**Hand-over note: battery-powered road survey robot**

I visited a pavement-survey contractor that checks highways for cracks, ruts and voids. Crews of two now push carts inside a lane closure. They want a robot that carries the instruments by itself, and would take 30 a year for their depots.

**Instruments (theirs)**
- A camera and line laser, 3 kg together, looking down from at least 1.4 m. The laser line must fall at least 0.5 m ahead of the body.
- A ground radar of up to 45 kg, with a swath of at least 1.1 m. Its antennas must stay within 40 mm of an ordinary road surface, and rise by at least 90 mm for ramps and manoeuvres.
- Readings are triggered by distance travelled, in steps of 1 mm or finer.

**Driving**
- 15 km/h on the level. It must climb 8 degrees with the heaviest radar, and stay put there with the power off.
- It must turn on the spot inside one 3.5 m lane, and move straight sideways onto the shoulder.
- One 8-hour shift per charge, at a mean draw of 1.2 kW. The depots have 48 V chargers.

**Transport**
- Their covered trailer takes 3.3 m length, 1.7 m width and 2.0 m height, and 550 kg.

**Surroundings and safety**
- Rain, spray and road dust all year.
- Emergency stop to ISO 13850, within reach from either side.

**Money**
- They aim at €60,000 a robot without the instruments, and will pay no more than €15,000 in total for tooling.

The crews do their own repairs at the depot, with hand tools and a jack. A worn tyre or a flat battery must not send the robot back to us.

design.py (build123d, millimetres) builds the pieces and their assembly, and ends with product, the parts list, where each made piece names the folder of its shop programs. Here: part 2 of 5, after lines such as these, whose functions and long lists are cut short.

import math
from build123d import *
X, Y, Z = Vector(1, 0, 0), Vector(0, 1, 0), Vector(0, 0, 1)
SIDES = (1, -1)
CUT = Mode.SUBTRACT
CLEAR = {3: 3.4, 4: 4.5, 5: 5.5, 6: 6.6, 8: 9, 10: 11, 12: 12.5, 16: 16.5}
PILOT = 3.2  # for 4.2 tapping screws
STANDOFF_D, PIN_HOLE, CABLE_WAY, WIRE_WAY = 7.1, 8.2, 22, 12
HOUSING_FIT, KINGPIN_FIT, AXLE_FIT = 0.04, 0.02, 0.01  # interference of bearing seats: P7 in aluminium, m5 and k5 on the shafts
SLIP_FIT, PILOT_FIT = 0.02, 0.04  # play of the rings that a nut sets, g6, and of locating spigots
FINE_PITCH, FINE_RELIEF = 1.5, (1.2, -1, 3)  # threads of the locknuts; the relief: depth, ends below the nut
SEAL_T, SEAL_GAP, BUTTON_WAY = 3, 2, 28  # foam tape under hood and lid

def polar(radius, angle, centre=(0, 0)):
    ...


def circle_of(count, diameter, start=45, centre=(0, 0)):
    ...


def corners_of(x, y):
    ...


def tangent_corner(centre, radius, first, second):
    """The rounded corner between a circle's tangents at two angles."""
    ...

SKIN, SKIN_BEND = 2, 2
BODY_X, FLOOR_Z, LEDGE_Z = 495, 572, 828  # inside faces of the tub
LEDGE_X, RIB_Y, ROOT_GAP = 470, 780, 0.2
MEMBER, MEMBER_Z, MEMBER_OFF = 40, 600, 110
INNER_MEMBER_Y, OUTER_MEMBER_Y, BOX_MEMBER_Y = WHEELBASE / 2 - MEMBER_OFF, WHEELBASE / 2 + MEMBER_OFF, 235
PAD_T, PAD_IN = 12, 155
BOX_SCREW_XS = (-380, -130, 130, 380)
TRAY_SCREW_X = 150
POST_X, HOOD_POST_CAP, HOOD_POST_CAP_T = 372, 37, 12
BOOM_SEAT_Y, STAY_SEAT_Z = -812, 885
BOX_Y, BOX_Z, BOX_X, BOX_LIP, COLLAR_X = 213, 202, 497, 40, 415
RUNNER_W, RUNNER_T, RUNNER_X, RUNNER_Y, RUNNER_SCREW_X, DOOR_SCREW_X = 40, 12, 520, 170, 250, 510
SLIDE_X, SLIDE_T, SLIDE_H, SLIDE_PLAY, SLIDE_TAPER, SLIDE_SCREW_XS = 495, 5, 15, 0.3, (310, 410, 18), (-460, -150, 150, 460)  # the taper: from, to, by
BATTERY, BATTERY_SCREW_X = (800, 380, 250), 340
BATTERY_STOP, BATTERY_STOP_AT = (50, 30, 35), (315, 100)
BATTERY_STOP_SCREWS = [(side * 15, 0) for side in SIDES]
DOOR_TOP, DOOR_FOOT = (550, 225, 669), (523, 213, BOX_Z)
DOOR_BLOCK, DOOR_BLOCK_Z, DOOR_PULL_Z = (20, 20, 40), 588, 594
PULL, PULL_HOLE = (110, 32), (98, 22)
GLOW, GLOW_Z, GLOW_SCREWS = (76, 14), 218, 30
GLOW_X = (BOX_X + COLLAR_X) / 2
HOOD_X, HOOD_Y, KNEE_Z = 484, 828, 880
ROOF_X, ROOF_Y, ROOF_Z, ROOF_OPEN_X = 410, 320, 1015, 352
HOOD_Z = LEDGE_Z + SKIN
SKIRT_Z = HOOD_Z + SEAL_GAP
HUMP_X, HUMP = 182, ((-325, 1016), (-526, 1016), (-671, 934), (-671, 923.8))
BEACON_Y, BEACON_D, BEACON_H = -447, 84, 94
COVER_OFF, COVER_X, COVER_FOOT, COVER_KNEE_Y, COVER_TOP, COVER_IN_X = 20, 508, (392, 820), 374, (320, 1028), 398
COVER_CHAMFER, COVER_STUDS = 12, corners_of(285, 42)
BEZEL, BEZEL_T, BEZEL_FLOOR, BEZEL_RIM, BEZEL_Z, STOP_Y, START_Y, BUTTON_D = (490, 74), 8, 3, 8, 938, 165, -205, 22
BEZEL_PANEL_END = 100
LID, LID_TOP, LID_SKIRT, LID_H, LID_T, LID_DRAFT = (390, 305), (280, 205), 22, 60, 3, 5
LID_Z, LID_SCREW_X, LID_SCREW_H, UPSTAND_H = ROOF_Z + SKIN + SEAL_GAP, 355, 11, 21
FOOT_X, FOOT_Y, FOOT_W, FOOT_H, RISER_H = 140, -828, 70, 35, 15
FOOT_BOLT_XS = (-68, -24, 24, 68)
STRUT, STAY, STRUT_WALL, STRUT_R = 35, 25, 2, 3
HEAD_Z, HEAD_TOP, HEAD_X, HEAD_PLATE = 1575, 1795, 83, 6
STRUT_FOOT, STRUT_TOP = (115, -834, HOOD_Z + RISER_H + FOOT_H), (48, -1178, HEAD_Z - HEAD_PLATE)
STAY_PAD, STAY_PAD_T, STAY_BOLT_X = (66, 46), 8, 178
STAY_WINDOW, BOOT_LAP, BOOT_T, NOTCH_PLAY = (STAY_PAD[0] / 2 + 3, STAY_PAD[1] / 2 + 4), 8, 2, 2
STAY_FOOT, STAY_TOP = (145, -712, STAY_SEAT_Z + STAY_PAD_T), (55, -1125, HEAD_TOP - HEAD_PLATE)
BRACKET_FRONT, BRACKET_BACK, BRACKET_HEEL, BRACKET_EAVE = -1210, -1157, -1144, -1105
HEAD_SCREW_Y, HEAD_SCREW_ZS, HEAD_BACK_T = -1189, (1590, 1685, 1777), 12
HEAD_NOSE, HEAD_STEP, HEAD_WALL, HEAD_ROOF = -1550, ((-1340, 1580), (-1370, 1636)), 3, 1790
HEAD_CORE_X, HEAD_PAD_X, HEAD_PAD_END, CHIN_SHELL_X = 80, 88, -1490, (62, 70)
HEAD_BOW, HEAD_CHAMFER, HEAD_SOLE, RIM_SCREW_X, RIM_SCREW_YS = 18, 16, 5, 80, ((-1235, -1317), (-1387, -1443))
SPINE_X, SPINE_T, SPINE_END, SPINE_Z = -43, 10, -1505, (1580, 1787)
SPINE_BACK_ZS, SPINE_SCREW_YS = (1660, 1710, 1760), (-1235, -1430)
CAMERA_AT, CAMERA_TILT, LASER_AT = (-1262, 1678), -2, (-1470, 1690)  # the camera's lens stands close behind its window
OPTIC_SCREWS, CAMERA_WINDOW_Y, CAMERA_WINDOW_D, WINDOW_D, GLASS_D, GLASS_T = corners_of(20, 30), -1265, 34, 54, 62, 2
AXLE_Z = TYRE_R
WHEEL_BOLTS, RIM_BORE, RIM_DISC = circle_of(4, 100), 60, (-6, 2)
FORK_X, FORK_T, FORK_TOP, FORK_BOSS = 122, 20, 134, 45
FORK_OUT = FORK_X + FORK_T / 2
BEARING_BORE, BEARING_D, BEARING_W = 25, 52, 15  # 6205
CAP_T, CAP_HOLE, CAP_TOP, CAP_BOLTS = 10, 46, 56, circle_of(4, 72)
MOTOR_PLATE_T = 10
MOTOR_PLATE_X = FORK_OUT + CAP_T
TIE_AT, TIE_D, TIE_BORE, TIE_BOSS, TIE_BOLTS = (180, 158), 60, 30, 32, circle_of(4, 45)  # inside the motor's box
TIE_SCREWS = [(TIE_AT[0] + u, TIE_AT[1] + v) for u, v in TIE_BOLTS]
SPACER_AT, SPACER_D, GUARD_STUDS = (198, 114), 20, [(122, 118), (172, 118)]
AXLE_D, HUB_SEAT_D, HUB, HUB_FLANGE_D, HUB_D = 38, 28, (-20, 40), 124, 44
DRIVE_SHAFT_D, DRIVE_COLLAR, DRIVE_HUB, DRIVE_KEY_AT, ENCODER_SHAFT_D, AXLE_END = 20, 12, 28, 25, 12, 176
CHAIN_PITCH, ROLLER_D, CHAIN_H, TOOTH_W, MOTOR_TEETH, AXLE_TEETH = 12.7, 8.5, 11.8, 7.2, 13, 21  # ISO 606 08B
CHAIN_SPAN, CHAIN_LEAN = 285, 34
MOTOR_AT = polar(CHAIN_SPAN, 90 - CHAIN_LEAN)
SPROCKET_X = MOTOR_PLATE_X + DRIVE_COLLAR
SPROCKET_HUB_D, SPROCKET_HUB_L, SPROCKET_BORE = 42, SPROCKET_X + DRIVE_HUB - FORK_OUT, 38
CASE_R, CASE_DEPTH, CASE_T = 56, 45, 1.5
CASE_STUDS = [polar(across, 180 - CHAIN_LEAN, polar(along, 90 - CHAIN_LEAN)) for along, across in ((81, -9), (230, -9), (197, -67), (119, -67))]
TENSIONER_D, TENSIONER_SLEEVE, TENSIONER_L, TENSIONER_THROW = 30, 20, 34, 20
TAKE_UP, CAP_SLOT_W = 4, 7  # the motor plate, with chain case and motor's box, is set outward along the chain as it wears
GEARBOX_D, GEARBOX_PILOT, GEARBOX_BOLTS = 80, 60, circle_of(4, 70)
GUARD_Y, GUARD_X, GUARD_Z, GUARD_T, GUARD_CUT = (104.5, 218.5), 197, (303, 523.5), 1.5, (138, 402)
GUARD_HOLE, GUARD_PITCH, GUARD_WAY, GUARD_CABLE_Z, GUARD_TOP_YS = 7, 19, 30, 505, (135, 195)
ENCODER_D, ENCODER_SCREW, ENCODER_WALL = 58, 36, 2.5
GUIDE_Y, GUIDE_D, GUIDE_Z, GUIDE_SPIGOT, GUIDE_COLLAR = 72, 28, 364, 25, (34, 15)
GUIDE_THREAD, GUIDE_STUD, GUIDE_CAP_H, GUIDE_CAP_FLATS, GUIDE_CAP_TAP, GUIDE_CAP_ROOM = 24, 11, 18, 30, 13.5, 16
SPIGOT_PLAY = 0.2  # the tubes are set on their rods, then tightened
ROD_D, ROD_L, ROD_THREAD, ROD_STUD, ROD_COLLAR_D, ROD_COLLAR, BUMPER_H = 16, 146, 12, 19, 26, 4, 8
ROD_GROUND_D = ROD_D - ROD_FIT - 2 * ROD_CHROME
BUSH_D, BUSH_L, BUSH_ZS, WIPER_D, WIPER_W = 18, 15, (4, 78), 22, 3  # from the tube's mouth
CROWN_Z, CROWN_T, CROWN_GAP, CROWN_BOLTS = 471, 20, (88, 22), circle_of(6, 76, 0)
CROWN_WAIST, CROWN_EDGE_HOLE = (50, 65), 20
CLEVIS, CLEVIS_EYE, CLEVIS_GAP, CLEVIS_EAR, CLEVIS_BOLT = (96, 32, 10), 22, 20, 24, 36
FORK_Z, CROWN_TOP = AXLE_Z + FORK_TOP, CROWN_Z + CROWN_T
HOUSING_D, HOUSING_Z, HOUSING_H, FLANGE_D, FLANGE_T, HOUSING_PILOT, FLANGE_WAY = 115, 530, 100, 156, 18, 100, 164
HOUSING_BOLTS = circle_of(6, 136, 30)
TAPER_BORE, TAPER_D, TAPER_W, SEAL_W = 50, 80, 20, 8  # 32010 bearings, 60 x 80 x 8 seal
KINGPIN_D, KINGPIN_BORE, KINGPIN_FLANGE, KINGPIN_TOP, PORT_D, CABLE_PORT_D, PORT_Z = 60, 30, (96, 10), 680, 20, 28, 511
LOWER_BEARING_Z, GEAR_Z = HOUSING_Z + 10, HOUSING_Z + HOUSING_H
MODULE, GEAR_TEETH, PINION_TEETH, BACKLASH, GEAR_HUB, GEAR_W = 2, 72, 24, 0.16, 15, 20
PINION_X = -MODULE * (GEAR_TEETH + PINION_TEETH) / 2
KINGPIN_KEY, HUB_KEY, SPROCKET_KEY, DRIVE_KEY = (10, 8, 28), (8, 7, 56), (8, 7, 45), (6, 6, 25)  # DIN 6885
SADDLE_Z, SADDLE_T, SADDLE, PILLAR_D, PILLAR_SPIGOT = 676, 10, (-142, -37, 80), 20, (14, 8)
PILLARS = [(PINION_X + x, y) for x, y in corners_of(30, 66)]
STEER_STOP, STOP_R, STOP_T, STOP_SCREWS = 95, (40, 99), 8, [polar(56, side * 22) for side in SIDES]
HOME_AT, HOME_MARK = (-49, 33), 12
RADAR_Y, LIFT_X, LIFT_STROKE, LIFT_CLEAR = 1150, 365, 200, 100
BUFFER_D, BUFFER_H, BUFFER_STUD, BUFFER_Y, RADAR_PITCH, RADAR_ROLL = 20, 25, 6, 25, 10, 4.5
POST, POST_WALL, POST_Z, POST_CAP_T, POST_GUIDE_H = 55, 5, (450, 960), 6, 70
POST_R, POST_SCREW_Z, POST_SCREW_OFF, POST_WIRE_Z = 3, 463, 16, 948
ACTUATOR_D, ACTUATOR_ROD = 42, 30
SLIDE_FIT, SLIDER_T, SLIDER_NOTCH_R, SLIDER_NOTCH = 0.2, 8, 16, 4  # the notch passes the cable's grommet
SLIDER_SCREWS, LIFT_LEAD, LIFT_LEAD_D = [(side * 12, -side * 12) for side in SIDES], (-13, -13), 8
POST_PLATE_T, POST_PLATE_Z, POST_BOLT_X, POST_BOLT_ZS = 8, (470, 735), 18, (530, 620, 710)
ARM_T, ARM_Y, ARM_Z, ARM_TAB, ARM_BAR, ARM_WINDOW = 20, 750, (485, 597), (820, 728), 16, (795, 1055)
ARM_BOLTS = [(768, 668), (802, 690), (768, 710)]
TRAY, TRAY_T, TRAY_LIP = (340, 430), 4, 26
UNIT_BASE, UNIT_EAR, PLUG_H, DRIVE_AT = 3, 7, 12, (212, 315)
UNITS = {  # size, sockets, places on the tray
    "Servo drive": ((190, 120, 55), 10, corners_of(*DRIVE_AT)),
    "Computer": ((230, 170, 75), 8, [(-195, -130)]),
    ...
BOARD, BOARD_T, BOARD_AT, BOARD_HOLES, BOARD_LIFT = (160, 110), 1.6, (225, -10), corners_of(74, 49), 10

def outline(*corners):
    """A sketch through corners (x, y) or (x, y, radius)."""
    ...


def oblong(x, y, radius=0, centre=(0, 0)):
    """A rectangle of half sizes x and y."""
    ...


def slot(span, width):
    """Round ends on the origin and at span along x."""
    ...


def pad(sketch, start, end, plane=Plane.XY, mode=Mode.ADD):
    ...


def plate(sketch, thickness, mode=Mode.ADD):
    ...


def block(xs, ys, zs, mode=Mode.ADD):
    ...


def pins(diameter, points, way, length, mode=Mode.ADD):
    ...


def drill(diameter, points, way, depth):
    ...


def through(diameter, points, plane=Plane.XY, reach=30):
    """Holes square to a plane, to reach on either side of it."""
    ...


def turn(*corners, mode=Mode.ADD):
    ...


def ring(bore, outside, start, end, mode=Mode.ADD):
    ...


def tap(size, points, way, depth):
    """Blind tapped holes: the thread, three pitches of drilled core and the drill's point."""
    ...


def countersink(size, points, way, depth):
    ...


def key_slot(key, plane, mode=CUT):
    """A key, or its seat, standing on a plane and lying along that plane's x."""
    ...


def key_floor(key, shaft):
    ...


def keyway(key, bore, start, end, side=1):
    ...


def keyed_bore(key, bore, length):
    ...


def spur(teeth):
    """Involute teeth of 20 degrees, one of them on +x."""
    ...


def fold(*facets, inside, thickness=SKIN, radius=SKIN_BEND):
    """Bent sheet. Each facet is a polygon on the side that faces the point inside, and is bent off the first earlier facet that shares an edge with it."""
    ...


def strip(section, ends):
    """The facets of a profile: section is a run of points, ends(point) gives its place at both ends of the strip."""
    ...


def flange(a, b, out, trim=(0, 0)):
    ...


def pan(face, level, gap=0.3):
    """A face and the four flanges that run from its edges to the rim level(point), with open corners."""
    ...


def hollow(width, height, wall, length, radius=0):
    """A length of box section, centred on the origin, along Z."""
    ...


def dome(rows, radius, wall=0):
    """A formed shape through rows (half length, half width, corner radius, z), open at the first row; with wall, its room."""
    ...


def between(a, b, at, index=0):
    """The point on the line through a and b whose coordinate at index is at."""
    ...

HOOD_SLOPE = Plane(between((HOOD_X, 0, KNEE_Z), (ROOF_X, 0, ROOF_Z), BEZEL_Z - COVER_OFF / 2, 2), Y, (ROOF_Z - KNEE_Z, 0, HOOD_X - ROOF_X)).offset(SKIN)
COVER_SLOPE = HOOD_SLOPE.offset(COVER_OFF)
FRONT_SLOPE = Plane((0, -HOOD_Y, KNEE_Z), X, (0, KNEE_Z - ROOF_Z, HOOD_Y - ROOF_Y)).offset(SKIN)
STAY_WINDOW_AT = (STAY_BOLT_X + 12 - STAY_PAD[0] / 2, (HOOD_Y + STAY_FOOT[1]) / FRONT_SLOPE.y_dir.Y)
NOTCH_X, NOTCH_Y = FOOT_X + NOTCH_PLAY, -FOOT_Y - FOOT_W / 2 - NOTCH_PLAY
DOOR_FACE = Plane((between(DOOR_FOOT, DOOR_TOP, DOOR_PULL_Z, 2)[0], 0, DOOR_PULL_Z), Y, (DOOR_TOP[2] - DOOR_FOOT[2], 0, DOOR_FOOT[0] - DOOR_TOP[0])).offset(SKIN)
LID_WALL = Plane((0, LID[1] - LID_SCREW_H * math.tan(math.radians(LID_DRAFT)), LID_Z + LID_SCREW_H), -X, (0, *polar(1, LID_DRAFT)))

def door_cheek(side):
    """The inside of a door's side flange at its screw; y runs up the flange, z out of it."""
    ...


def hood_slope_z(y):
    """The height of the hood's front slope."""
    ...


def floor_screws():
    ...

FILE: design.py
def make_battery_box():
    top = FLOOR_Z - SKIN
    ends = lambda p: [(side * BOX_X, *p) for side in SIDES]
    halves = [strip([(end * BOX_Y, BOX_Z), (end * BOX_Y, top), (end * (BOX_Y + BOX_LIP), top)], ends) for end in SIDES]
    floor = Plane.XY.offset(BOX_Z)
    with BuildPart() as box:
        fold(*strip([(-BOX_Y, BOX_Z), (BOX_Y, BOX_Z)], ends), *halves[0], *halves[1], inside=(0, 0, top))
        through(CLEAR[6], [(x, end * BOX_MEMBER_Y) for x in BOX_SCREW_XS for end in SIDES], Plane.XY.offset(top), 5)
        through(CLEAR[6], floor_screws(), floor, 5)
        through(CLEAR[8], corners_of(BATTERY_SCREW_X, RUNNER_Y), floor, 5)
        through(10, [(side * GLOW_X + x, GLOW_Z) for side in SIDES for x in (-GLOW_SCREWS, 0, GLOW_SCREWS)], Plane.XZ.offset(BOX_Y), 5)
    return box.part


def make_box_collar():
    y, z, top = BOX_Y + SKIN, BOX_Z - SKIN, FLOOR_Z - 12
    ends = lambda p: [(side * (BOX_X - COLLAR_X) / 2, *p) for side in SIDES]
    with BuildPart() as collar:
        fold(*strip([(-y, top), (-y, z), (y, z), (y, top)], ends), inside=(0, 0, top), radius=SKIN_BEND + SKIN)
        through(PILOT, [(side * GLOW_SCREWS, GLOW_Z) for side in SIDES], Plane.XZ.offset(y), 5)
        through(8, [(0, GLOW_Z)], Plane.XZ.offset(y), 5)
    return collar.part


def make_runner():
    """Two of these carry the battery"""
    with BuildPart() as runner:
        Box(2 * RUNNER_X, RUNNER_W, RUNNER_T)
        through(6, [(side * RUNNER_SCREW_X, 0) for side in SIDES])
        through(5, [(x, 0) for x in (-DOOR_SCREW_X, *SLIDE_SCREW_XS, DOOR_SCREW_X)])
        through(CLEAR[8], [(side * BATTERY_SCREW_X, 0) for side in SIDES])
    return runner.part


def make_battery_guide():
    """Faces a runner, so that the battery slides by hand; its tapered lip leans on the box's wall and brings the battery into line"""
    edge, wall, (start, end, flare) = BATTERY[1] / 2 + SLIDE_PLAY - RUNNER_Y, BOX_Y - RUNNER_Y - 0.5, SLIDE_TAPER
    sole = [(SLIDE_X, -RUNNER_W / 2), (SLIDE_X, RUNNER_W / 2), (end, RUNNER_W / 2, 10), (end, wall)]
    lip = [(start, edge), (end, edge + flare), (end, wall)]
    with BuildPart() as guide:
        for half, foot, top in ((sole, 0, SLIDE_T), (lip, SLIDE_T, SLIDE_H)):
            pad(outline(*half, *[(-x, *rest) for x, *rest in half[::-1]]), foot, top)
        countersink(5, [(x, 0, SLIDE_T) for x in SLIDE_SCREW_XS], -Z, SLIDE_T)
        through(CLEAR[8], [(side * BATTERY_SCREW_X, 0) for side in SIDES])
    return guide.part


def make_battery_stop():
    """Ends the battery's travel over its screws. It runs into a channel under one corner, so a battery turned round stays 110 out"""
    with BuildPart() as stop:
        Box(*BATTERY_STOP)
        tap(6, [(*p, -BATTERY_STOP[2] / 2) for p in BATTERY_STOP_SCREWS], Z, 13)
    return stop.part


def make_battery_door():
    (x1, y1, z1), (x0, y0, z0) = DOOR_TOP, DOOR_FOOT
    face = [(x1, y1, z1), (x1, -y1, z1), (x0, -y0, z0), (x0, y0, z0)]
    with BuildPart() as door:
        fold(*pan(face, lambda p: (BOX_X + 0.5, p.Y, p.Z)), inside=(0, 0, z0))
        pad(oblong(PULL_HOLE[0] / 2, PULL_HOLE[1] / 2, 2), -5, 5, DOOR_FACE, CUT)
        through(CLEAR[5], [(DOOR_SCREW_X, side * RUNNER_Y) for side in SIDES], Plane.XY.offset(z0), 5)
        for side in SIDES:
            through(CLEAR[5], [(0, -DOOR_BLOCK[2] / 4)], door_cheek(side), 5)
    return door.part


def make_door_block():
    with BuildPart() as part:
        Box(*DOOR_BLOCK)
        through(CLEAR[6], [(0, DOOR_BLOCK[2] / 4)], Plane.YZ)
        through(5, [(0, -DOOR_BLOCK[2] / 4)], Plane.XZ)
    return part.part


# ---- Hood
HIP = 0.05  # root gap of the welded corners
RELIEF_W, RELIEF_DEPTH = 4, 3  # at the ends of the sides' bends, filled by the welds
UPSTAND = LID_WALL.offset(-LID_T)
UPSTAND_Y = [UPSTAND.origin.Y - (z - UPSTAND.origin.Z) * math.tan(math.radians(LID_DRAFT)) - SKIN for z in (ROOF_Z, ROOF_Z + UPSTAND_H)]


def hood_end():
    section = [(HOOD_X - HIP, HOOD_Y, SKIRT_Z), (HOOD_X - HIP, HOOD_Y, KNEE_Z), (ROOF_X - HIP, ROOF_Y, ROOF_Z), (ROOF_X - HIP, UPSTAND_Y[0], ROOF_Z)]
    skirt, slope, deck = strip(section, lambda p: [(side * p[0], p[1], p[2]) for side in SIDES])
    reach = LID_SCREW_X + 12
    upstand = flange((reach, UPSTAND_Y[0], ROOF_Z), (-reach, UPSTAND_Y[0], ROOF_Z), Vector(0, UPSTAND_Y[1] - UPSTAND_Y[0], UPSTAND_H))
    fold(slope, skirt, deck, upstand, inside=(0, 0, HOOD_Z))
    through(PILOT, [(side * LID_SCREW_X, 0) for side in SIDES], UPSTAND, 5)


def make_hood_rear():
    with BuildPart() as hood:
        hood_end()
    return hood.part


def make_hood_front():
    """Drawn facing +y, like the rear."""
    slope = Plane((0, HOOD_Y, KNEE_Z), -X, (0, ROOF_Z - KNEE_Z, HOOD_Y - ROOF_Y))
    up = lambda y: (HOOD_Y - y) / abs(slope.y_dir.Y)
    with BuildPart() as hood:
        hood_end()
        pad(oblong(NOTCH_X, up(NOTCH_Y), 3), -60, 5, slope, CUT)
        block((-NOTCH_X, NOTCH_X), (HOOD_Y - 10, HOOD_Y + 10), (HOOD_Z, KNEE_Z + 3), CUT)
        for side in SIDES:  # the stays' pads pass here
            pad(oblong(*STAY_WINDOW, 4, (side * STAY_WINDOW_AT[0], STAY_WINDOW_AT[1])), -5, 5, slope, CUT)
        through(110, [(0, up(-BEACON_Y))], slope, 5)  # under the beacon
    return hood.part


def make_foot_well():
    """Walls off the hood's notch behind and beside the boom's foot"""
    under = lambda y: between((ROOF_Y, ROOF_Z), (HOOD_Y, KNEE_Z), y)[1]
    front = HOOD_Y - 2 * SKIN_BEND
    plan = [(-NOTCH_X, front), (-NOTCH_X, NOTCH_Y), (NOTCH_X, NOTCH_Y), (NOTCH_X, front)]
    left, back, right = strip(plan, lambda p: [(p[0], -p[1], z) for z in (SKIRT_Z, under(p[1]))])
    with BuildPart() as well:
        fold(back, left, right, inside=(0, FOOT_Y, HOOD_Z))
    return well.part


def make_stay_boot():
    """Closes the hood round a stay, and is slit to go on"""
    middle, run = FRONT_SLOPE.offset(BOOT_T / 2), Vector(STAY_TOP) - Vector(STAY_FOOT)
    x, y, _ = middle.to_local_coords(middle.intersect(Axis(STAY_FOOT, run)))
    with BuildPart() as boot:
        plate(oblong(*(half + BOOT_LAP for half in STAY_WINDOW), 8, STAY_WINDOW_AT), BOOT_T)
        plate(Pos(x, y) * Rot(0, 0, -math.degrees(math.atan(run.X / run.Y))) * oblong(STAY / 2, STAY / 2, STRUT_R), BOOT_T, CUT)
        block((x - 0.25, x + 0.25), (y, y - 2 * STAY), (-BOOT_T, BOOT_T), CUT)
    return boot.part


def make_hood_side():
    section = [(HOOD_X, HOOD_Y - HIP, SKIRT_Z), (HOOD_X, HOOD_Y - HIP, KNEE_Z), (ROOF_X, ROOF_Y - HIP, ROOF_Z)]
    skirt, slope = strip(section, lambda p: [(p[0], side * p[1], p[2]) for side in SIDES])
    reach = UPSTAND_Y[0] - ROOT_GAP
    with BuildPart() as hood:
        fold(slope, skirt, flange((ROOF_X, reach, ROOF_Z), (ROOF_X, -reach, ROOF_Z), X * (ROOF_OPEN_X - ROOF_X)), inside=(0, 0, HOOD_Z))
        brow = HOOD_SLOPE.to_local_coords(Vector(ROOF_X, 0, ROOF_Z)).Y
        for end in SIDES:
            pad(oblong(RELIEF_W / 2, RELIEF_DEPTH, 1, (end * (reach + RELIEF_W / 2), brow)), -5, 5, HOOD_SLOPE, CUT)
            block((ROOF_X, BODY_X), (end * (HOOD_Y - RELIEF_DEPTH), end * HOOD_Y), (KNEE_Z - SKIN, ROOF_Z), CUT)
        through(CLEAR[10], [(POST_X, end * BOX_MEMBER_Y) for end in SIDES], Plane.XY.offset(ROOF_Z), 5)
        through(CLEAR[5], COVER_STUDS, HOOD_SLOPE, 5)
        through(BUTTON_WAY, [(STOP_Y, 0), (START_Y, 0)], HOOD_SLOPE, 5)
    return hood.part


def make_hump():
    with BuildPart() as hump:
        fold(*strip(HUMP, lambda p: [(side * HUMP_X, *p) for side in SIDES]), inside=(0, -500, HOOD_Z))
        through(CLEAR[16], [(0, BEACON_Y)], Plane.XY.offset(HUMP[0][1]), 5)
    return hump.part


def make_hump_cheek():
    (back, top), (brow, _), (front, knee), _ = HUMP
    with BuildPart() as cheek:
        plate(outline((back, hood_slope_z(back)), (back, top + SKIN), (brow - 0.5, top + SKIN, 4), (front - SKIN, knee + 1, 4), (front - SKIN, hood_slope_z(front - SKIN))), SKIN)
    return cheek.part


def make_side_cover():
    inner = COVER_SLOPE.offset(-SKIN)
    line = tuple(inner.origin), tuple(inner.origin + inner.y_dir)
    knee, top = between(*line, COVER_X), between(*line, COVER_TOP[1], 2)
    section = [(COVER_X, *COVER_FOOT), (COVER_X, COVER_KNEE_Y, knee[2]), (top[0], *COVER_TOP), (COVER_IN_X, *COVER_TOP)]
    skirt, slope, roof = strip(section, lambda p: [(p[0], side * p[1], p[2]) for side in SIDES])
    cheeks = []
    for end in SIDES:
        foot, bend, brow = [(x, end * y, z) for x, y, z in section[:3]]
        cheeks += [flange(bend, brow, Y * end * COVER_CHAMFER - inner.z_dir * (COVER_OFF - SKIN - 1), (7, 14)),
                   flange(between(foot, bend, HOOD_Z + 2, 2), bend, Vector(HOOD_X + SKIN + 1 - COVER_X, end * COVER_CHAMFER, 0), (4, 9))]
    with BuildPart() as cover:
        fold(slope, skirt, roof, *cheeks, inside=(0, 0, HOOD_Z))
        through(STANDOFF_D, COVER_STUDS, COVER_SLOPE, 5)
        through(BUTTON_D + 0.5, [(STOP_Y, 0), (START_Y, 0)], COVER_SLOPE, 5)
    return cover.part


def make_bezel():
    """A rim round a sunk panel, which ends short of the stop button."""
    with BuildPart() as bezel:
        with BuildSketch():
            SlotOverall(*BEZEL)
        extrude(amount=BEZEL_T)
        with BuildSketch() as recess:
            SlotOverall(BEZEL[0] - 2 * BEZEL_RIM, BEZEL[1] - 2 * BEZEL_RIM)
        pad(recess.sketch, BEZEL_FLOOR, BEZEL_T, mode=CUT)
        with BuildSketch() as window:
            add(recess.sketch)
            split(bisect_by=Plane.YZ.offset(BEZEL_PANEL_END))
            fillet(window.vertices().group_by(Axis.X)[0], 6)
        pad(window.sketch, 0, BEZEL_FLOOR, mode=CUT)
        through(BUTTON_D + 0.5, [(START_Y, 0)])
    return bezel.part


LID_LEAN = LID_SKIRT * math.tan(math.radians(LID_DRAFT))
LID_ROWS = [(*LID, 14, 0), (LID[0] - LID_LEAN, LID[1] - LID_LEAN, 14 - LID_LEAN, LID_SKIRT), (*LID_TOP, 14, LID_H)], 10


def make_lid():
    with BuildPart() as lid:
        add(dome(*LID_ROWS))
        add(dome(*LID_ROWS, LID_T), mode=CUT)
        for angle in (0, 180):
            wall = Plane(Rot(0, 0, angle) * Pos(0, 0, -LID_Z) * LID_WALL.location)
            through(CLEAR[4], [(side * LID_SCREW_X, 0) for side in SIDES], wall, 6)
    return lid.part


# ---- Boom and head
def lean_of(foot, top):
    """Length and lean from upright of a strut."""
    run = Vector(top) - Vector(foot)
    return run.length, run.get_angle(Z)


def strut(size, foot, top):
    """Lies along Z, mitred at both ends in its XZ plane."""
    length, lean = lean_of(foot, top)
    with BuildPart() as tube:
        hollow(size, size, STRUT_WALL, length + 2 * size, STRUT_R)
        for end in SIDES:
            split(bisect_by=Plane((0, 0, end * length / 2), z_dir=Vector(-math.sin(math.radians(lean)), 0, math.cos(math.radians(lean))) * end), keep=Keep.BOTTOM)
    return tube.part


def make_strut():
    return strut(STRUT, STRUT_FOOT, STRUT_TOP)


def make_stay():
    return strut(STAY, STAY_FOOT, STAY_TOP)


def foot_bar(height):
    with BuildPart() as bar:
        block((-FOOT_X, FOOT_X), (-FOOT_W / 2, FOOT_W / 2), (0, height))
        through(CLEAR[8], [(x, BOOM_SEAT_Y - FOOT_Y) for x in FOOT_BOLT_XS], reach=height)
        through(CABLE_WAY, [(side * STRUT_FOOT[0], STRUT_FOOT[1] - FOOT_Y) for side in SIDES], reach=height)  # the head's cables, and the struts' drains
    return bar.part


def make_boom_foot():
    return foot_bar(FOOT_H)


def make_boom_riser():
    return foot_bar(RISER_H)


def make_stay_pad():
    """Its origin is its bolt"""
    with BuildPart() as part:
        plate(oblong(STAY_PAD[0] / 2, STAY_PAD[1] / 2, 4, (12 - STAY_PAD[0] / 2, 0)), STAY_PAD_T)
        through(CLEAR[8], [(0, 0), (STAY_FOOT[0] - STAY_BOLT_X, 0)])
    return part.part


def make_bracket_floor():
    with BuildPart() as part:
        plate(oblong(HEAD_X, (BRACKET_HEEL - BRACKET_FRONT) / 2, 3, (0, (BRACKET_HEEL + BRACKET_FRONT) / 2)), HEAD_PLATE)
        through(24, [(side * STRUT_TOP[0], STRUT_TOP[1] - 1) for side in SIDES])
    return part.part


def make_bracket_roof():
    with BuildPart() as part:
        plate(oblong(HEAD_X - HEAD_PLATE, (BRACKET_EAVE - BRACKET_FRONT) / 2, 0, (0, (BRACKET_EAVE + BRACKET_FRONT) / 2)), HEAD_PLATE)
    return part.part


def make_bracket_back():
    with BuildPart() as part:
        plate(oblong(HEAD_X - HEAD_PLATE, (HEAD_TOP - HEAD_PLATE - HEAD_Z) / 2), HEAD_PLATE / 2)
    return part.part


def make_bracket_cheek():
    with BuildPart() as cheek:
        plate(outline((BRACKET_FRONT, HEAD_Z), (BRACKET_FRONT, HEAD_TOP), (BRACKET_EAVE - 4, HEAD_TOP, 12), (-1086, 1745, 3), (-1116, 1745, 3), (-1130, 1775, 5), (BRACKET_BACK, 1775, 5),
                      (BRACKET_BACK, 1620, 30), (BRACKET_HEEL - 2, HEAD_Z)), HEAD_PLATE)
        through(CLEAR[5], [(HEAD_SCREW_Y, z) for z in HEAD_SCREW_ZS])
    return cheek.part


def make_head_back():
    half, foot, top = HEAD_X - HEAD_PLATE - 0.2, HEAD_Z + 3, HEAD_TOP - HEAD_PLATE - 2
    with BuildPart() as back:
        plate(outline((half, foot), (half, top), (-half, top), (-half, foot), (-20, foot), (-20, 1640, 12), (62, 1640, 12), (62, foot)), HEAD_BACK_T)
        plate(oblong(38, 52, 12, (18, 1712)), HEAD_BACK_T, CUT)
        through(CLEAR[6], [(SPINE_X, z) for z in SPINE_BACK_ZS])
        for side in SIDES:
            tap(5, [(side * half, z, 0) for z in HEAD_SCREW_ZS], -side * X, 9)
    return back.part


def optic_screws(centre, tilt):
    return [polar(math.hypot(x, y), math.degrees(math.atan2(y, x)) + tilt, centre) for x, y in OPTIC_SCREWS]


def make_head_spine():
    """Carries camera and laser"""
    back, (foot, top) = HEAD_SCREW_Y - HEAD_BACK_T / 2, SPINE_Z
    with BuildPart() as spine:
        plate(outline((back, foot + 30), (back, top), (SPINE_END + 30, top), (SPINE_END, top - 35, 10), (SPINE_END, foot + 50, 10), (SPINE_END + 50, foot), (back - 25, foot)), SPINE_T)
        plate(oblong(48, 72, 15, (-1370, 1684)), SPINE_T, CUT)
        through(CLEAR[5], optic_screws(CAMERA_AT, CAMERA_TILT) + optic_screws(LASER_AT, 0))
        tap(6, [(back, z, 0) for z in SPINE_BACK_ZS], -X, 16)
        tap(5, [(y, top, 0) for y in SPINE_SCREW_YS], -Y, 12)
    return spine.part


def bowed(x, back, nose):
    """The head's plan: straight sides that meet a shallow arc in two creases."""
    with BuildSketch() as plan:
        with BuildLine():
            Polyline((x, nose + HEAD_BOW), (x, back), (-x, back), (-x, nose + HEAD_BOW))
            ThreePointArc((-x, nose + HEAD_BOW), (0, nose), (x, nose + HEAD_BOW))
        make_face()
    return plan.sketch


def rim_screws(level):
    """Where the chin's screws enter the cover's rim: under the camera (0) and at the step (1)."""
    return [Vector(side * RIM_SCREW_X, y, HEAD_STEP[level][1]) for side in SIDES for y in RIM_SCREW_YS[level]]


def head_body(inset):
    """The head cover's outside, or with inset its room."""
    back, foot, top, core, wide = BRACKET_FRONT - 1 + 2 * inset, HEAD_STEP[0][1] - inset, HEAD_ROOF - inset, HEAD_CORE_X - inset, HEAD_PAD_X - inset
    nose, end = HEAD_NOSE + inset, HEAD_PAD_END + inset
    with BuildPart(mode=Mode.PRIVATE) as body:
        pad(bowed(core, back, nose), foot, top)
        chamfer([e for e in body.edges().group_by(Axis.Z)[-1] if e.center().Y < back - 1], HEAD_CHAMFER - inset / 2)
        for side in SIDES:
            sections = ((core - 1, BRACKET_FRONT - 2 - inset, end, top - 21 + inset / 2), (wide, BRACKET_FRONT - 12 - inset, end + 30, top - 30 + inset / 2))
            loft([Plane.YZ.offset(side * x) * outline((a, foot), (b, foot), (b, z), (a, z)) for x, a, b, z in sections], ruled=True)
    return body.part


def make_head_cover():
    (heel, foot), (brow, step) = HEAD_STEP
    with BuildPart() as cover:
        add(head_body(0))
        add(head_body(HEAD_WALL), mode=CUT)
        pad(outline((heel, foot), (brow, step, 8), (HEAD_NOSE - 5, step), (HEAD_NOSE - 5, foot - 5), (heel, foot - 5)), -100, 100, Plane.YZ, CUT)
        pins(12, rim_screws(0) + rim_screws(1), Z, 15)
        drill(PILOT, rim_screws(0) + rim_screws(1), Z, 15)
        through(CLEAR[5], [(SPINE_X, y) for y in SPINE_SCREW_YS], Plane.XY.offset(HEAD_ROOF), 10)
    return cover.part


def make_head_chin():
    (heel, floor), (brow, step) = HEAD_STEP
    foot, back, rim = floor - HEAD_WALL, BRACKET_FRONT - 1, HEAD_PAD_X - 1
    with BuildPart() as chin:
        for inset, mode in ((0, Mode.ADD), (HEAD_WALL, CUT)):
            loft([Plane.XY.offset(z) * bowed(x - inset, back, HEAD_NOSE + y + inset) for x, y, z in zip(CHIN_SHELL_X, (15, 6), (foot + inset, step + 6))], ruled=True, mode=mode)
        block((-rim, rim), (heel, back), (floor - HEAD_SOLE, floor))
        for side in SIDES:
            block((side * (CHIN_SHELL_X[1] - 2), side * rim), (brow - 8, HEAD_PAD_END + 32), (step - HEAD_WALL, step))
            block([SPINE_X + side * (SPINE_T / 2 + x) for x in (0.2, 3)], (heel - 80, heel + 30), (floor, floor + 6))  # locate it on the spine
        pins(GLASS_D + 18, [(0, LASER_AT[0], foot)], -Z, 7)
        for y, window in ((CAMERA_WINDOW_Y, CAMERA_WINDOW_D), (LASER_AT[0], WINDOW_D)):
            through(window, [(0, y)], Plane.XY.offset(foot), 10)
            drill(GLASS_D + 0.6, [(0, y, floor)], -Z, 1.5)
        drill(CLEAR[4], rim_screws(0) + rim_screws(1), -Z, HEAD_SOLE)
    return chin.part


# ---- Electronics tray
def unit_screws(size):
    x, y = size[0] / 2 + UNIT_EAR, size[1] / 2 - 12
    return corners_of(x, y) if size[1] > 100 else [(x, 0), (-x, 0)]


def make_tray():
    x, y = TRAY
    reach = INNER_MEMBER_Y - MEMBER / 2 - 10
    lips = [flange((side * x, reach, 0), (side * x, -reach, 0), -Z * (TRAY_LIP - TRAY_T)) for side in SIDES]
    with BuildPart() as tray:
        fold([(x, y, 0), (-x, y, 0), (-x, -y, 0), (x, -y, 0)], *lips, inside=(0, 0, -50), thickness=TRAY_T, radius=TRAY_T + 1)
        through(CLEAR[5], corners_of(TRAY_SCREW_X, INNER_MEMBER_Y), reach=5)
        through(4, [(at[0] + u, at[1] + v) for size, _, places in UNITS.values() for at in places for u, v in unit_screws(size)], reach=5)
        through(3, [(BOARD_AT[0] + u, BOARD_AT[1] + v) for u, v in BOARD_HOLES], reach=5)
    return tray.part


def make_stop_board():
    with BuildPart() as board:
        pad(oblong(BOARD[0] / 2, BOARD[1] / 2), 0, BOARD_T)
        through(3.2, BOARD_HOLES)
    return board.part


# ---- Steering head
def make_steering_housing():
    seat, land, flange_z = (TAPER_D - HOUSING_FIT) / 2, TAPER_D / 2 - 4, MEMBER_Z - PAD_T - FLANGE_T - HOUSING_Z
    lower, upper, pilot = LOWER_BEARING_Z - HOUSING_Z + TAPER_W, HOUSING_H - TAPER_W, HOUSING_PILOT / 2 - PILOT_FIT
    with BuildPart() as housing:
        turn((seat, 0, 1), (HOUSING_D / 2, 0, 1), (HOUSING_D / 2, flange_z), (FLANGE_D / 2, flange_z, 1), (FLANGE_D / 2, flange_z + FLANGE_T, 1), (pilot, flange_z + FLANGE_T),
             (pilot, HOUSING_H, 1), (seat, HOUSING_H, 1), (seat, upper), (land, upper), (land, lower), (seat, lower))
        drill(8, [(*p, flange_z) for p in HOUSING_BOLTS], Z, FLANGE_T)
    return housing.part


KINGPIN_KEY_Z, NUT_Z = GEAR_Z + (GEAR_HUB + GEAR_W) / 2 - 1, GEAR_Z + GEAR_HUB + GEAR_W
KINGPIN_JOURNAL, UPPER_JOURNAL, GEAR_SEAT_D, SEAL_LAND_D = TAPER_BORE + KINGPIN_FIT, TAPER_BORE - SLIP_FIT, TAPER_BORE - 0.05, KINGPIN_D - 0.04
PRESS_END = LOWER_BEARING_Z + TAPER_W


def make_kingpin():
    """Only the lower cone is pressed on; the upper one slides under the locknut, M50 x 1.5. The cables leave on +y."""
    foot, bore, tight, free = CROWN_Z - KINGPIN_FLANGE[1], KINGPIN_BORE / 2, KINGPIN_JOURNAL / 2, UPPER_JOURNAL / 2
    seat, neck, upper, lower = GEAR_SEAT_D / 2, TAPER_BORE / 2 - FINE_RELIEF[0], NUT_Z - FINE_RELIEF[1], NUT_Z - FINE_RELIEF[2]
    with BuildPart() as kingpin:
        turn((bore, foot, 1), (KINGPIN_FLANGE[0] / 2, foot, 1), (KINGPIN_FLANGE[0] / 2, CROWN_Z, 0.5), (SEAL_LAND_D / 2, CROWN_Z), (SEAL_LAND_D / 2, LOWER_BEARING_Z, 1), (tight, LOWER_BEARING_Z),
             (tight, PRESS_END), (free, PRESS_END + 0.5), (free, GEAR_Z - 1), (seat, GEAR_Z - 0.5), (seat, lower), (neck, lower), (neck, upper), (seat, upper), (seat, KINGPIN_TOP, 1.2), (bore, KINGPIN_TOP, 2))
        drill(8, [(*p, foot) for p in CROWN_BOLTS], Z, KINGPIN_FLANGE[1])
        drill(CABLE_PORT_D, [(0, 0, PORT_Z)], Y, KINGPIN_D)
        for side in SIDES:
            drill(PORT_D, [(0, 0, PORT_Z)], (side, -1, 0), KINGPIN_D)
            key_slot(KINGPIN_KEY, Plane((side * key_floor(KINGPIN_KEY, TAPER_BORE), 0, KINGPIN_KEY_Z), Z, side * X))
    return kingpin.part


def make_steering_gear():
    with BuildPart() as gear:
        pad(spur(GEAR_TEETH), GEAR_HUB, GEAR_HUB + GEAR_W)
        turn((0, 0), (KINGPIN_D / 2 + 4, 0, 2), (KINGPIN_D / 2 + 4, GEAR_HUB), (0, GEAR_HUB))
        keyed_bore(KINGPIN_KEY, TAPER_BORE, GEAR_HUB + GEAR_W)
        keyway(KINGPIN_KEY, TAPER_BORE, 0, GEAR_HUB + GEAR_W, -1)
        through(HOME_MARK, [HOME_AT], reach=50)  # the one mark for the home sensor
        through(8, STOP_SCREWS, reach=50)
    return gear.part


def make_steering_stop():
    """A sector on the gear, whose flanks meet the two nearer pillars at STEER_STOP either way."""
    (x, y), (inner, outer) = PILLARS[0], STOP_R
    half = math.degrees(math.atan2(y, x) - math.asin(PILLAR_D / 2 / math.hypot(x, y))) - STEER_STOP
    with BuildPart() as stop:
        with BuildSketch():
            Circle(outer)
            Circle(inner, mode=CUT)
            Polygon((0, 0), polar(2 * outer, -half), polar(2 * outer, half), align=None, mode=Mode.INTERSECT)
        extrude(amount=STOP_T)
        through(CLEAR[8], STOP_SCREWS)
    return stop.part


def make_steering_pinion():
    with BuildPart() as pinion:
        pad(spur(PINION_TEETH), 0, DRIVE_HUB)
        keyed_bore(DRIVE_KEY, DRIVE_SHAFT_D, DRIVE_HUB)
    return pinion.part

def make_saddle():
    """Holds the steering gearbox over the pinion."""
    inboard, outboard, half = SADDLE
    with BuildPart() as saddle:
        plate(oblong((outboard - inboard) / 2, half, 10, ((inboard + outboard) / 2, 0)), SADDLE_T)
        through(GEARBOX_PILOT, [(PINION_X, 0)])
        through(CLEAR[6], [(PINION_X + x, y) for x, y in GEARBOX_BOLTS])
        through(PILLAR_SPIGOT[0], PILLARS)
        through(12, [HOME_AT])
    return saddle.part


def spacer(bore, outside, length):
    with BuildPart() as part:
        turn((bore / 2, 0), (outside / 2, 0, 0.5), (outside / 2, length, 0.5), (bore / 2, length))
    return part.part


def make_pillar():
    """Its spigots stand in reamed holes of pad and saddle, and so fix the gears' centres."""
    r, spigot, reach, top = PILLAR_D / 2, (PILLAR_SPIGOT[0] - PILOT_FIT) / 2, PILLAR_SPIGOT[1], SADDLE_Z - MEMBER_Z
    with BuildPart() as pillar:
        turn((0, -reach), (spigot, -reach, 0.8), (spigot, 0), (r, 0, 0.5), (r, top, 0.5), (spigot, top), (spigot, top + reach, 0.8), (0, top + reach))
        tap(8, [(0, 0, -reach)], Z, 17)
        tap(8, [(0, 0, top + reach)], -Z, 17)
    return pillar.part


# ---- Suspension
def make_crown():
    r, (gap_x, gap_y), (waist_x, waist_y) = GUIDE_COLLAR[0] / 2, CROWN_GAP, CROWN_WAIST
    x, y = FORK_X + r, GUIDE_Y + r
    quarter = [(gap_x, gap_y, 10), (x, gap_y, 3), (x, y, 14), (gap_x, y, 14), (waist_x, waist_y, 14)]
    half = [(u, -v, corner) for u, v, corner in quarter[::-1]] + quarter
    with BuildPart() as crown:
        plate(outline(*half, *[(-u, -v, corner) for u, v, corner in half]), CROWN_T)
        through(KINGPIN_D, [(0, 0)])
        through(CLEAR[8], CROWN_BOLTS)
        through(GUIDE_SPIGOT, corners_of(FORK_X, GUIDE_Y))
        through(6, corners_of(FORK_X, CLEVIS_BOLT))
        tap(6, [(side * CROWN_EDGE_HOLE, -waist_y, 0) for side in SIDES], Y, 10)
    return crown.part


GUIDE_RELIEF = CROWN_TOP - GUIDE_Z - 5, CROWN_TOP - GUIDE_Z - 1


def make_guide_tube():
    """Its cap draws the collar against the crown with 35 kN, so that the joint stays shut to 220 N m."""
    shoulder, top, (lower, upper) = CROWN_Z - GUIDE_Z, CROWN_TOP - GUIDE_Z + GUIDE_STUD, GUIDE_RELIEF
    r, collar, spigot, stud, seat, room = GUIDE_D / 2, GUIDE_COLLAR[0] / 2, (GUIDE_SPIGOT - SPIGOT_PLAY) / 2, GUIDE_THREAD / 2, BUSH_D / 2, ROD_D / 2 + 0.5
    under, neck = shoulder - GUIDE_COLLAR[1], stud - 1
    with BuildPart() as tube:
        turn((WIPER_D / 2, 0, 0.3), (r, 0, 0.5), (r, under - collar + r), (collar, under), (collar, shoulder, 0.3), (spigot, shoulder), (spigot, lower), (neck, lower), (neck, upper), (stud, upper),
             (stud, top, 1), (seat, top, 0.5), (seat, BUSH_ZS[1]), (room, BUSH_ZS[1]), (room, BUSH_ZS[0] + BUSH_L), (seat, BUSH_ZS[0] + BUSH_L), (seat, WIPER_W, 0.5), (WIPER_D / 2, WIPER_W))
    return tube.part


def make_guide_cap():
    """A blind nut, M24 x 1.5."""
    r, stud, core = GUIDE_COLLAR[0] / 2, GUIDE_THREAD / 2, (GUIDE_THREAD - FINE_PITCH) / 2
    with BuildPart() as cap:
        turn((stud, 0), (r, 0, 0.5), (r, GUIDE_CAP_H, 1.5), (0, GUIDE_CAP_H), (0, GUIDE_CAP_ROOM), (core, GUIDE_CAP_ROOM), (core, GUIDE_CAP_TAP), (stud, GUIDE_CAP_TAP))
        for side in SIDES:
            block((-r, r), (side * GUIDE_CAP_FLATS / 2, side * r), (GUIDE_CAP_H / 2, GUIDE_CAP_H), CUT)
    return cap.part


ROD_FLATS, ROD_ROOT, ROD_RUN_OUT, ROD_RELIEF = 22, 2, 3, (9.6, 3)  # across; the root's radius; the unground foot; diameter, width


def make_guide_rod():
    stud, neck, collar, foot, ground = ROD_THREAD / 2, ROD_RELIEF[0] / 2, ROD_COLLAR_D / 2, ROD_GROUND_D / 2 + 0.1, ROD_COLLAR + ROD_RUN_OUT
    with BuildPart() as rod:
        turn((0, -ROD_STUD), (stud, -ROD_STUD, 1.2), (stud, -ROD_RELIEF[1]), (neck, -ROD_RELIEF[1]), (neck, 0), (collar, 0, 0.5), (collar, ROD_COLLAR, 0.5),
             (foot, ROD_COLLAR), (foot, ground), (ROD_GROUND_D / 2, ground), (ROD_GROUND_D / 2, ROD_L, 1), (0, ROD_L))
        fillet([e for e in rod.edges().filter_by(GeomType.CIRCLE) if abs(e.radius - foot) + abs(e.arc_center.Z - ROD_COLLAR) < 1e-3], ROD_ROOT)
        for side in SIDES:
            block((side * ROD_FLATS / 2, side * ROD_D), (-ROD_D, ROD_D), (0, ROD_COLLAR), CUT)
    return rod.part


def make_clevis():
    """Takes the eye of a damper; its pin lies along X."""
    length, width, base = CLEVIS
    top = CLEVIS_EYE + CLEVIS_EAR / 2
    with BuildPart() as clevis:
        pad(oblong(width / 2, length / 2, 5), 0, base)
        pad(outline((CLEVIS_EAR / 2, base), (CLEVIS_EAR / 2, top), (-CLEVIS_EAR / 2, top), (-CLEVIS_EAR / 2, base)), -width / 2, width / 2, Plane.YZ)
        block((-CLEVIS_GAP / 2, CLEVIS_GAP / 2), (-length, length), (base, top), CUT)
        through(PIN_HOLE, [(0, CLEVIS_EYE)], Plane.YZ)
        through(CLEAR[6], [(0, side * CLEVIS_BOLT) for side in SIDES])
    return clevis.part


# ---- Wheel carrier: its plates are drawn about the axle, x toward the motor, y up
def fork_plate(hand):
    """The bearing's seat opens toward hand x Z."""
    nose, tail, brow, top = GUIDE_Y + 14, TIE_AT[0] + TIE_BOSS, TIE_AT[0] - TIE_BOSS, TIE_AT[1] + TIE_BOSS
    with BuildPart() as fork:
        plate(outline((-nose, FORK_TOP, 3), (-nose, FORK_TOP - 22, 8), (-FORK_BOSS, 50, 30), (-FORK_BOSS, -FORK_BOSS, FORK_BOSS - 0.5), (FORK_BOSS, -FORK_BOSS, FORK_BOSS - 0.5), (FORK_BOSS, 38, 12), (100, 57, 30),
                      (tail, 98, 8), (tail, top, TIE_BOSS - 0.5), (brow, top, TIE_BOSS - 0.5), (brow, FORK_TOP, 20)), FORK_T)
        plate(outline((-57, 114, 8), (6, 114, 8), (6, 66, 8), (-30, 66, 8)), FORK_T, CUT)
        plate(outline((22, 114, 8), (94, 114, 8), (94, 76, 8), (58, 66, 8), (22, 66, 8)), FORK_T, CUT)
        through(CAP_HOLE, [(0, 0)])
        drill(BEARING_D, [(0, 0, hand * FORK_T / 2)], -hand * Z, BEARING_W)  # H7, between a shoulder and the cap
        through(6, CAP_BOLTS)
        through(CLEAR[8], TIE_SCREWS)
        through(8, [SPACER_AT])
        through(5, GUARD_STUDS)
        tap(ROD_THREAD, [(-GUIDE_Y, FORK_TOP, 0)], -Y, ROD_STUD + 3)
        drill(ROD_THREAD, [(GUIDE_Y, FORK_TOP, 0)], -Y, 22)
        drill(6, [(side * CLEVIS_BOLT, FORK_TOP, 0) for side in SIDES], -Y, 22)
    return fork.part


def make_fork():
    return fork_plate(1)


def make_mirrored_fork():
    return fork_plate(-1)


def cap_outline(grow=0):
    r, top = FORK_BOSS + grow, CAP_TOP + grow
    return outline((-r, top, 3 + grow), (-r, -r, r - 0.5), (r, -r, r - 0.5), (r, top, 3 + grow))


CAP_SCREW_Z = 8


def make_bearing_cap():
    with BuildPart() as cap:
        plate(cap_outline(), CAP_T)
        through(CAP_HOLE, [(0, 0)])
        through(CLEAR[6], CAP_BOLTS)
        through(4, [(0, side * ENCODER_SCREW) for side in SIDES])
        for side in SIDES:
            tap(4, [(side * FORK_BOSS, CAP_SCREW_Z, 0)], -side * X, 9)
    return cap.part


def case_corners(inset=0):
    """The chain case's outline."""
    r, rear = CASE_R - inset, MOTOR_AT[0] + CASE_R - inset
    heel = polar(r, 290)
    lower = between(heel, polar(1, 20, heel), 102 - 0.8 * inset)
    knee = (rear, 172 + inset * 0.3)
    return [tangent_corner((0, 0), r, 180 - CHAIN_LEAN, 290), (*lower, 20 - inset), (*knee, 20 - inset), tangent_corner(MOTOR_AT, r, 0, 180 - CHAIN_LEAN)]


def pitch_radius(teeth):
    return CHAIN_PITCH / math.sin(math.pi / teeth) / 2


STRAND_TILT = math.degrees(math.asin((pitch_radius(AXLE_TEETH) - pitch_radius(MOTOR_TEETH)) / CHAIN_SPAN))
TENSIONER_AT = polar(pitch_radius(AXLE_TEETH) + CHAIN_H / 2 + TENSIONER_D / 2, STRAND_TILT - CHAIN_LEAN, polar(156, 90 - CHAIN_LEAN + STRAND_TILT))


def take_up_slots(width, points, plane=Plane.XY):
    """Each runs from its point along the chain, away from the motor."""
    for point in points:
        pad(Pos(*point) * Rot(0, 0, 270 - CHAIN_LEAN) * slot(TAKE_UP, width), -MOTOR_PLATE_T / 2, MOTOR_PLATE_T / 2, plane, CUT)


def make_motor_plate():
    toe, heel, _, _ = case_corners()
    top, rear, front = GUARD_Z[1] - AXLE_Z, GUARD_Y[1] - 3, GUARD_Y[0] + 2
    edge = polar(CASE_R, 180 - CHAIN_LEAN)
    with BuildPart() as part:
        plate(outline(toe, heel, (rear, 102, 10), (rear, top, 4), (front, top, 4), (*between(edge, polar(1, 90 - CHAIN_LEAN, edge), front), 20)), MOTOR_PLATE_T)
        take_up_slots(CAP_HOLE, [(0, 0)])
        take_up_slots(CAP_SLOT_W, CAP_BOLTS)
        take_up_slots(CLEAR[8], [SPACER_AT])
        through(CLEAR[6], circle_of(4, 70, 45, MOTOR_AT))
        through(GEARBOX_PILOT + 0.3, [MOTOR_AT])
        through(5, CASE_STUDS)
        plate(Pos(*TENSIONER_AT) * Rot(0, 0, 180 + STRAND_TILT - CHAIN_LEAN) * slot(TENSIONER_THROW, CLEAR[8]), MOTOR_PLATE_T, CUT)
        tap(5, [(y, top, 0) for y in GUARD_TOP_YS], -Y, 11)
    return part.part


def make_chain_cover():
    with BuildPart() as cover:
        plate(outline(*case_corners()), CASE_T)
        through(CLEAR[5], CASE_STUDS)
    return cover.part


def make_chain_band():
    with BuildPart() as band:
        plate(outline(*case_corners()), CASE_DEPTH)
        with BuildSketch() as room:
            add(outline(*case_corners()))
            offset(amount=-CASE_T)
        plate(room.sketch, CASE_DEPTH, CUT)
        block((MOTOR_AT[0], MOTOR_AT[0] + 2 * CASE_R), (204, 204.2), (-CASE_DEPTH, CASE_DEPTH), CUT)  # welded seam
    return band.part


def make_tensioner():
    """A shoe on the chain's lower run, set along a slot in the motor plate"""
    with BuildPart() as shoe:
        ring(TENSIONER_SLEEVE + 0.5, TENSIONER_D, 0, TENSIONER_L - 0.5)
    return shoe.part


def make_tensioner_sleeve():
    """Takes the screw's force past the shoe"""
    return spacer(CLEAR[8], TENSIONER_SLEEVE, TENSIONER_L)


def make_tie_bar():
    """A thick tube that makes one stiff fork of the two plates"""
    half = FORK_X - FORK_T / 2
    with BuildPart() as bar:
        turn((TIE_BORE / 2, -half), (TIE_D / 2, -half, 0.5), (TIE_D / 2, half, 0.5), (TIE_BORE / 2, half))
        for end in SIDES:
            tap(8, [(*p, end * half) for p in TIE_BOLTS], -end * Z, 18)
    return bar.part


def make_tie_spacer():
    return spacer(CLEAR[8], SPACER_D, CAP_T)


JOURNAL_X, SPROCKET_END = FORK_OUT - BEARING_W, SPROCKET_X + DRIVE_HUB - 1
AXLE_JOURNAL, AXLE_SLIP_D, AXLE_THREAD_END = BEARING_BORE + AXLE_FIT, BEARING_BORE - SLIP_FIT, MOTOR_PLATE_X - 0.5
HUB_KEY_AT, SPROCKET_KEY_AT = sum(HUB) / 2, -(FORK_OUT + SPROCKET_END) / 2


def make_axle():
    """Lies along Z with the encoder's end up. There a locknut, M25 x 1.5, clamps bearing ring, sleeve and hub against the shoulder, and the fork slides off for a change of tyre"""
    tight, free, stub, seat = AXLE_JOURNAL / 2, AXLE_SLIP_D / 2, ENCODER_SHAFT_D / 2, HUB_SEAT_D / 2 - 0.015
    neck, upper, lower = BEARING_BORE / 2 - FINE_RELIEF[0], FORK_OUT - FINE_RELIEF[1], FORK_OUT - FINE_RELIEF[2]
    with BuildPart() as axle:
        turn((0, -SPROCKET_END), (free, -SPROCKET_END, 0.8), (free, -FORK_OUT), (tight, 0.5 - FORK_OUT), (tight, -JOURNAL_X), (AXLE_D / 2, -JOURNAL_X, 3), (AXLE_D / 2, HUB[0], 0.5), (seat, HUB[0]),
             (seat, JOURNAL_X - 1, 0.5), (free, JOURNAL_X - 1), (free, lower), (neck, lower), (neck, upper), (free, upper), (free, AXLE_THREAD_END, 1), (stub, AXLE_THREAD_END), (stub, AXLE_END, 0.5), (0, AXLE_END))
        tap(12, [(0, 0, -SPROCKET_END)], Z, 22)
        key_slot(HUB_KEY, Plane((key_floor(HUB_KEY, HUB_SEAT_D), 0, HUB_KEY_AT), Z, X))
        key_slot(SPROCKET_KEY, Plane((key_floor(SPROCKET_KEY, BEARING_BORE), 0, SPROCKET_KEY_AT), Z, X))
    return axle.part


def make_sprocket_hub():
    """Welded into the axle's plate wheel; it takes the axle's shorter key, and its nose clamps the bearing's inner ring"""
    r, spigot, seat = SPROCKET_HUB_D / 2, (SPROCKET_BORE - 0.1) / 2, SPROCKET_HUB_L - TOOTH_W
    with BuildPart() as hub:
        turn((0, 0), (r, 0, 3.5), (r, seat), (spigot, seat), (spigot, SPROCKET_HUB_L, 0.5), (0, SPROCKET_HUB_L))
        keyed_bore(SPROCKET_KEY, BEARING_BORE, SPROCKET_HUB_L)
    return hub.part


def make_hub():
    (back, front), bore, pilot = HUB, HUB_SEAT_D / 2, RIM_BORE / 2 - 0.05
    with BuildPart() as hub:
        turn((bore, back, 0.5), (HUB_FLANGE_D / 2, back, 1), (HUB_FLANGE_D / 2, RIM_DISC[0], 1), (pilot, RIM_DISC[0]), (pilot, 8, 1), (HUB_D / 2, 8), (HUB_D / 2, front, 1), (bore, front, 0.5))
        through(10, WHEEL_BOLTS)
        keyway(HUB_KEY, HUB_SEAT_D, back, front)
    return hub.part


def make_axle_sleeve():
    return spacer(HUB_SEAT_D + 0.5, AXLE_D + 1, JOURNAL_X - HUB[1])


def guard(hand):
    """The perforated front and the outer end of the motor's box."""
    (front, back), (foot, top), inboard = GUARD_Y, GUARD_Z, 0.5 - MOTOR_PLATE_X
    face = [(GUARD_X, front, foot), (GUARD_X, front, top), (inboard, front, top), (inboard, front, GUARD_CUT[1]), (GUARD_CUT[0], front, GUARD_CUT[1]), (GUARD_CUT[0], front, foot)]
    port = (0, GUARD_CABLE_Z)
    spots = [(GUARD_X - 18 - GUARD_PITCH * column, top - 16 - GUARD_PITCH * row) for column in range(17) for row in range(7 if column == 0 else 6)]
    with BuildPart() as part:
        fold(face, flange(*face[:2], Y * (back - front)), inside=(0, back, top), thickness=GUARD_T)
        with BuildSketch() as vents:
            with Locations(*[p for p in spots if math.dist(p, port) > GUARD_WAY / 2 + GUARD_HOLE + 2]):
                Rectangle(GUARD_HOLE, GUARD_HOLE)
        pad(vents.sketch, -front - 1, GUARD_T + 1 - front, Plane.XZ, CUT)
        through(GUARD_WAY, [port], Plane.XZ.offset(-front), 5)
        take_up_slots(CLEAR[5], [(y, AXLE_Z + z) for y, z in GUARD_STUDS], Plane.YZ.offset(GUARD_X))
        if hand < 0:
            mirror(about=Plane.YZ, mode=Mode.REPLACE)
    return part.part


def guard_roof(hand):
    (front, back), (foot, top), inboard = GUARD_Y, GUARD_Z, -MOTOR_PLATE_X - MOTOR_PLATE_T
    with BuildPart() as part:
        fold(*strip([(front - GUARD_T, top), (back, top), (back, foot)], lambda p: [(x, *p) for x in (inboard, GUARD_X)]), inside=(0, front, foot), thickness=GUARD_T)
        through(CLEAR[5], [(inboard + MOTOR_PLATE_T / 2, y) for y in GUARD_TOP_YS], Plane.XY.offset(top), 5)
        if hand < 0:
            mirror(about=Plane.YZ, mode=Mode.REPLACE)
    return part.part


def make_left_guard():
    return guard(1)


def make_right_guard():
    return guard(-1)


def make_left_guard_roof():
    return guard_roof(1)


def make_right_guard_roof():
    return guard_roof(-1)


def encoder_cover(hand):
    """Stands on z = 0 with y up; its cable leaves on the motor's side."""
    depth, side = GUARD_X + 2 - FORK_OUT, FORK_BOSS + 0.2
    with BuildPart() as cover:
        pad(cap_outline(0.2 + ENCODER_WALL), 0, depth)
        fillet(cover.edges().group_by(Axis.Z)[-1], 2)
        pad(cap_outline(0.2), 0, depth - ENCODER_WALL, mode=CUT)
        through(CLEAR[4], [(CAP_SCREW_Z, CAP_T / 2)], Plane.YZ, 60)
        pad(oblong(36, 15, 8, (6, CAP_T + 18)), hand * side - 12, hand * side + 12, Plane.YZ, CUT)
    return cover.part


def make_left_encoder_cover():
    return encoder_cover(1)


def make_right_encoder_cover():
    return encoder_cover(-1)


# ---- Radar lifts
def make_lift_arm():
    back, (foot, top) = RADAR_Y - POST / 2 - POST_PLATE_T, ARM_Z
    with BuildPart() as arm:
        plate(outline((back, foot), (back, top), (ARM_TAB[0], top, 15), (*ARM_TAB, 10), (ARM_Y, ARM_TAB[1], 10), (ARM_Y, foot, 20)), ARM_T)
        plate(oblong((ARM_WINDOW[1] - ARM_WINDOW[0]) / 2, (top - foot) / 2 - ARM_BAR, 28, (sum(ARM_WINDOW) / 2, (top + foot) / 2)), ARM_T, CUT)
        through(CLEAR[10], ARM_BOLTS)
    return arm.part


def post_bolts():
    return [(side * POST_BOLT_X, z) for side in SIDES for z in POST_BOLT_ZS]


def guide_screws(half, z):
    """One screw in each side, set off to the same hand so that it passes the rod."""
    return [(way * half + Z.cross(way) * POST_SCREW_OFF + Z * z, way) for way in (X, Y, -X, -Y)]


def make_post_plate():
    with BuildPart() as part:
        plate(oblong(POST / 2, (POST_PLATE_Z[1] - POST_PLATE_Z[0]) / 2, 5, (0, sum(POST_PLATE_Z) / 2)), POST_PLATE_T)
        through(CLEAR[5], post_bolts())
    return part.part


def make_post():
    foot, top = POST_Z
    with BuildPart() as post:
        pad(oblong(POST / 2, POST / 2, POST_R), foot, top)
        pad(oblong(POST / 2 - POST_WALL, POST / 2 - POST_WALL), foot, top, mode=CUT)
        drill(5, [(x, -POST / 2, z) for x, z in post_bolts()], Y, POST_WALL)
        drill(WIRE_WAY, [(0, -POST / 2, POST_WIRE_Z)], Y, POST_WALL)  # cable
        for at, way in guide_screws(POST / 2, POST_SCREW_Z):
            drill(CLEAR[4], [at], -way, POST_WALL)
    return post.part


def make_post_cap():
    with BuildPart() as cap:
        plate(oblong(POST / 2 - 2, POST / 2 - 2, 3), POST_CAP_T)
    return cap.part


def make_post_guide():
    """Guides the lift's rod at the post's mouth"""
    half = POST / 2 - POST_WALL - SLIDE_FIT
    with BuildPart() as guide:
        pad(oblong(half, half, 3), 0, POST_GUIDE_H)
        through(ACTUATOR_ROD + 0.2, [(0, 0)], reach=POST_GUIDE_H)
        for at, way in guide_screws(half, POST_SCREW_Z - POST_Z[0]):
            tap(4, [at], -way, 12)
    return guide.part


def make_post_slider():
    """Screwed to the top of the lift's case: it runs in the square post as the lift's second bearing, and keeps the case from turning"""
    half = POST / 2 - POST_WALL - 1.5 * SLIDE_FIT
    with BuildPart() as slider:
        pad(oblong(half, half, 3), 0, SLIDER_T)
        through(BUFFER_D + 1, [(0, 0)])
        through(2 * SLIDER_NOTCH_R, [(0, SLIDER_NOTCH - SLIDER_NOTCH_R - half)])
        through(LIFT_LEAD_D, [LIFT_LEAD])
        countersink(4, [(*p, SLIDER_T) for p in SLIDER_SCREWS], -Z, SLIDER_T)
    return slider.part
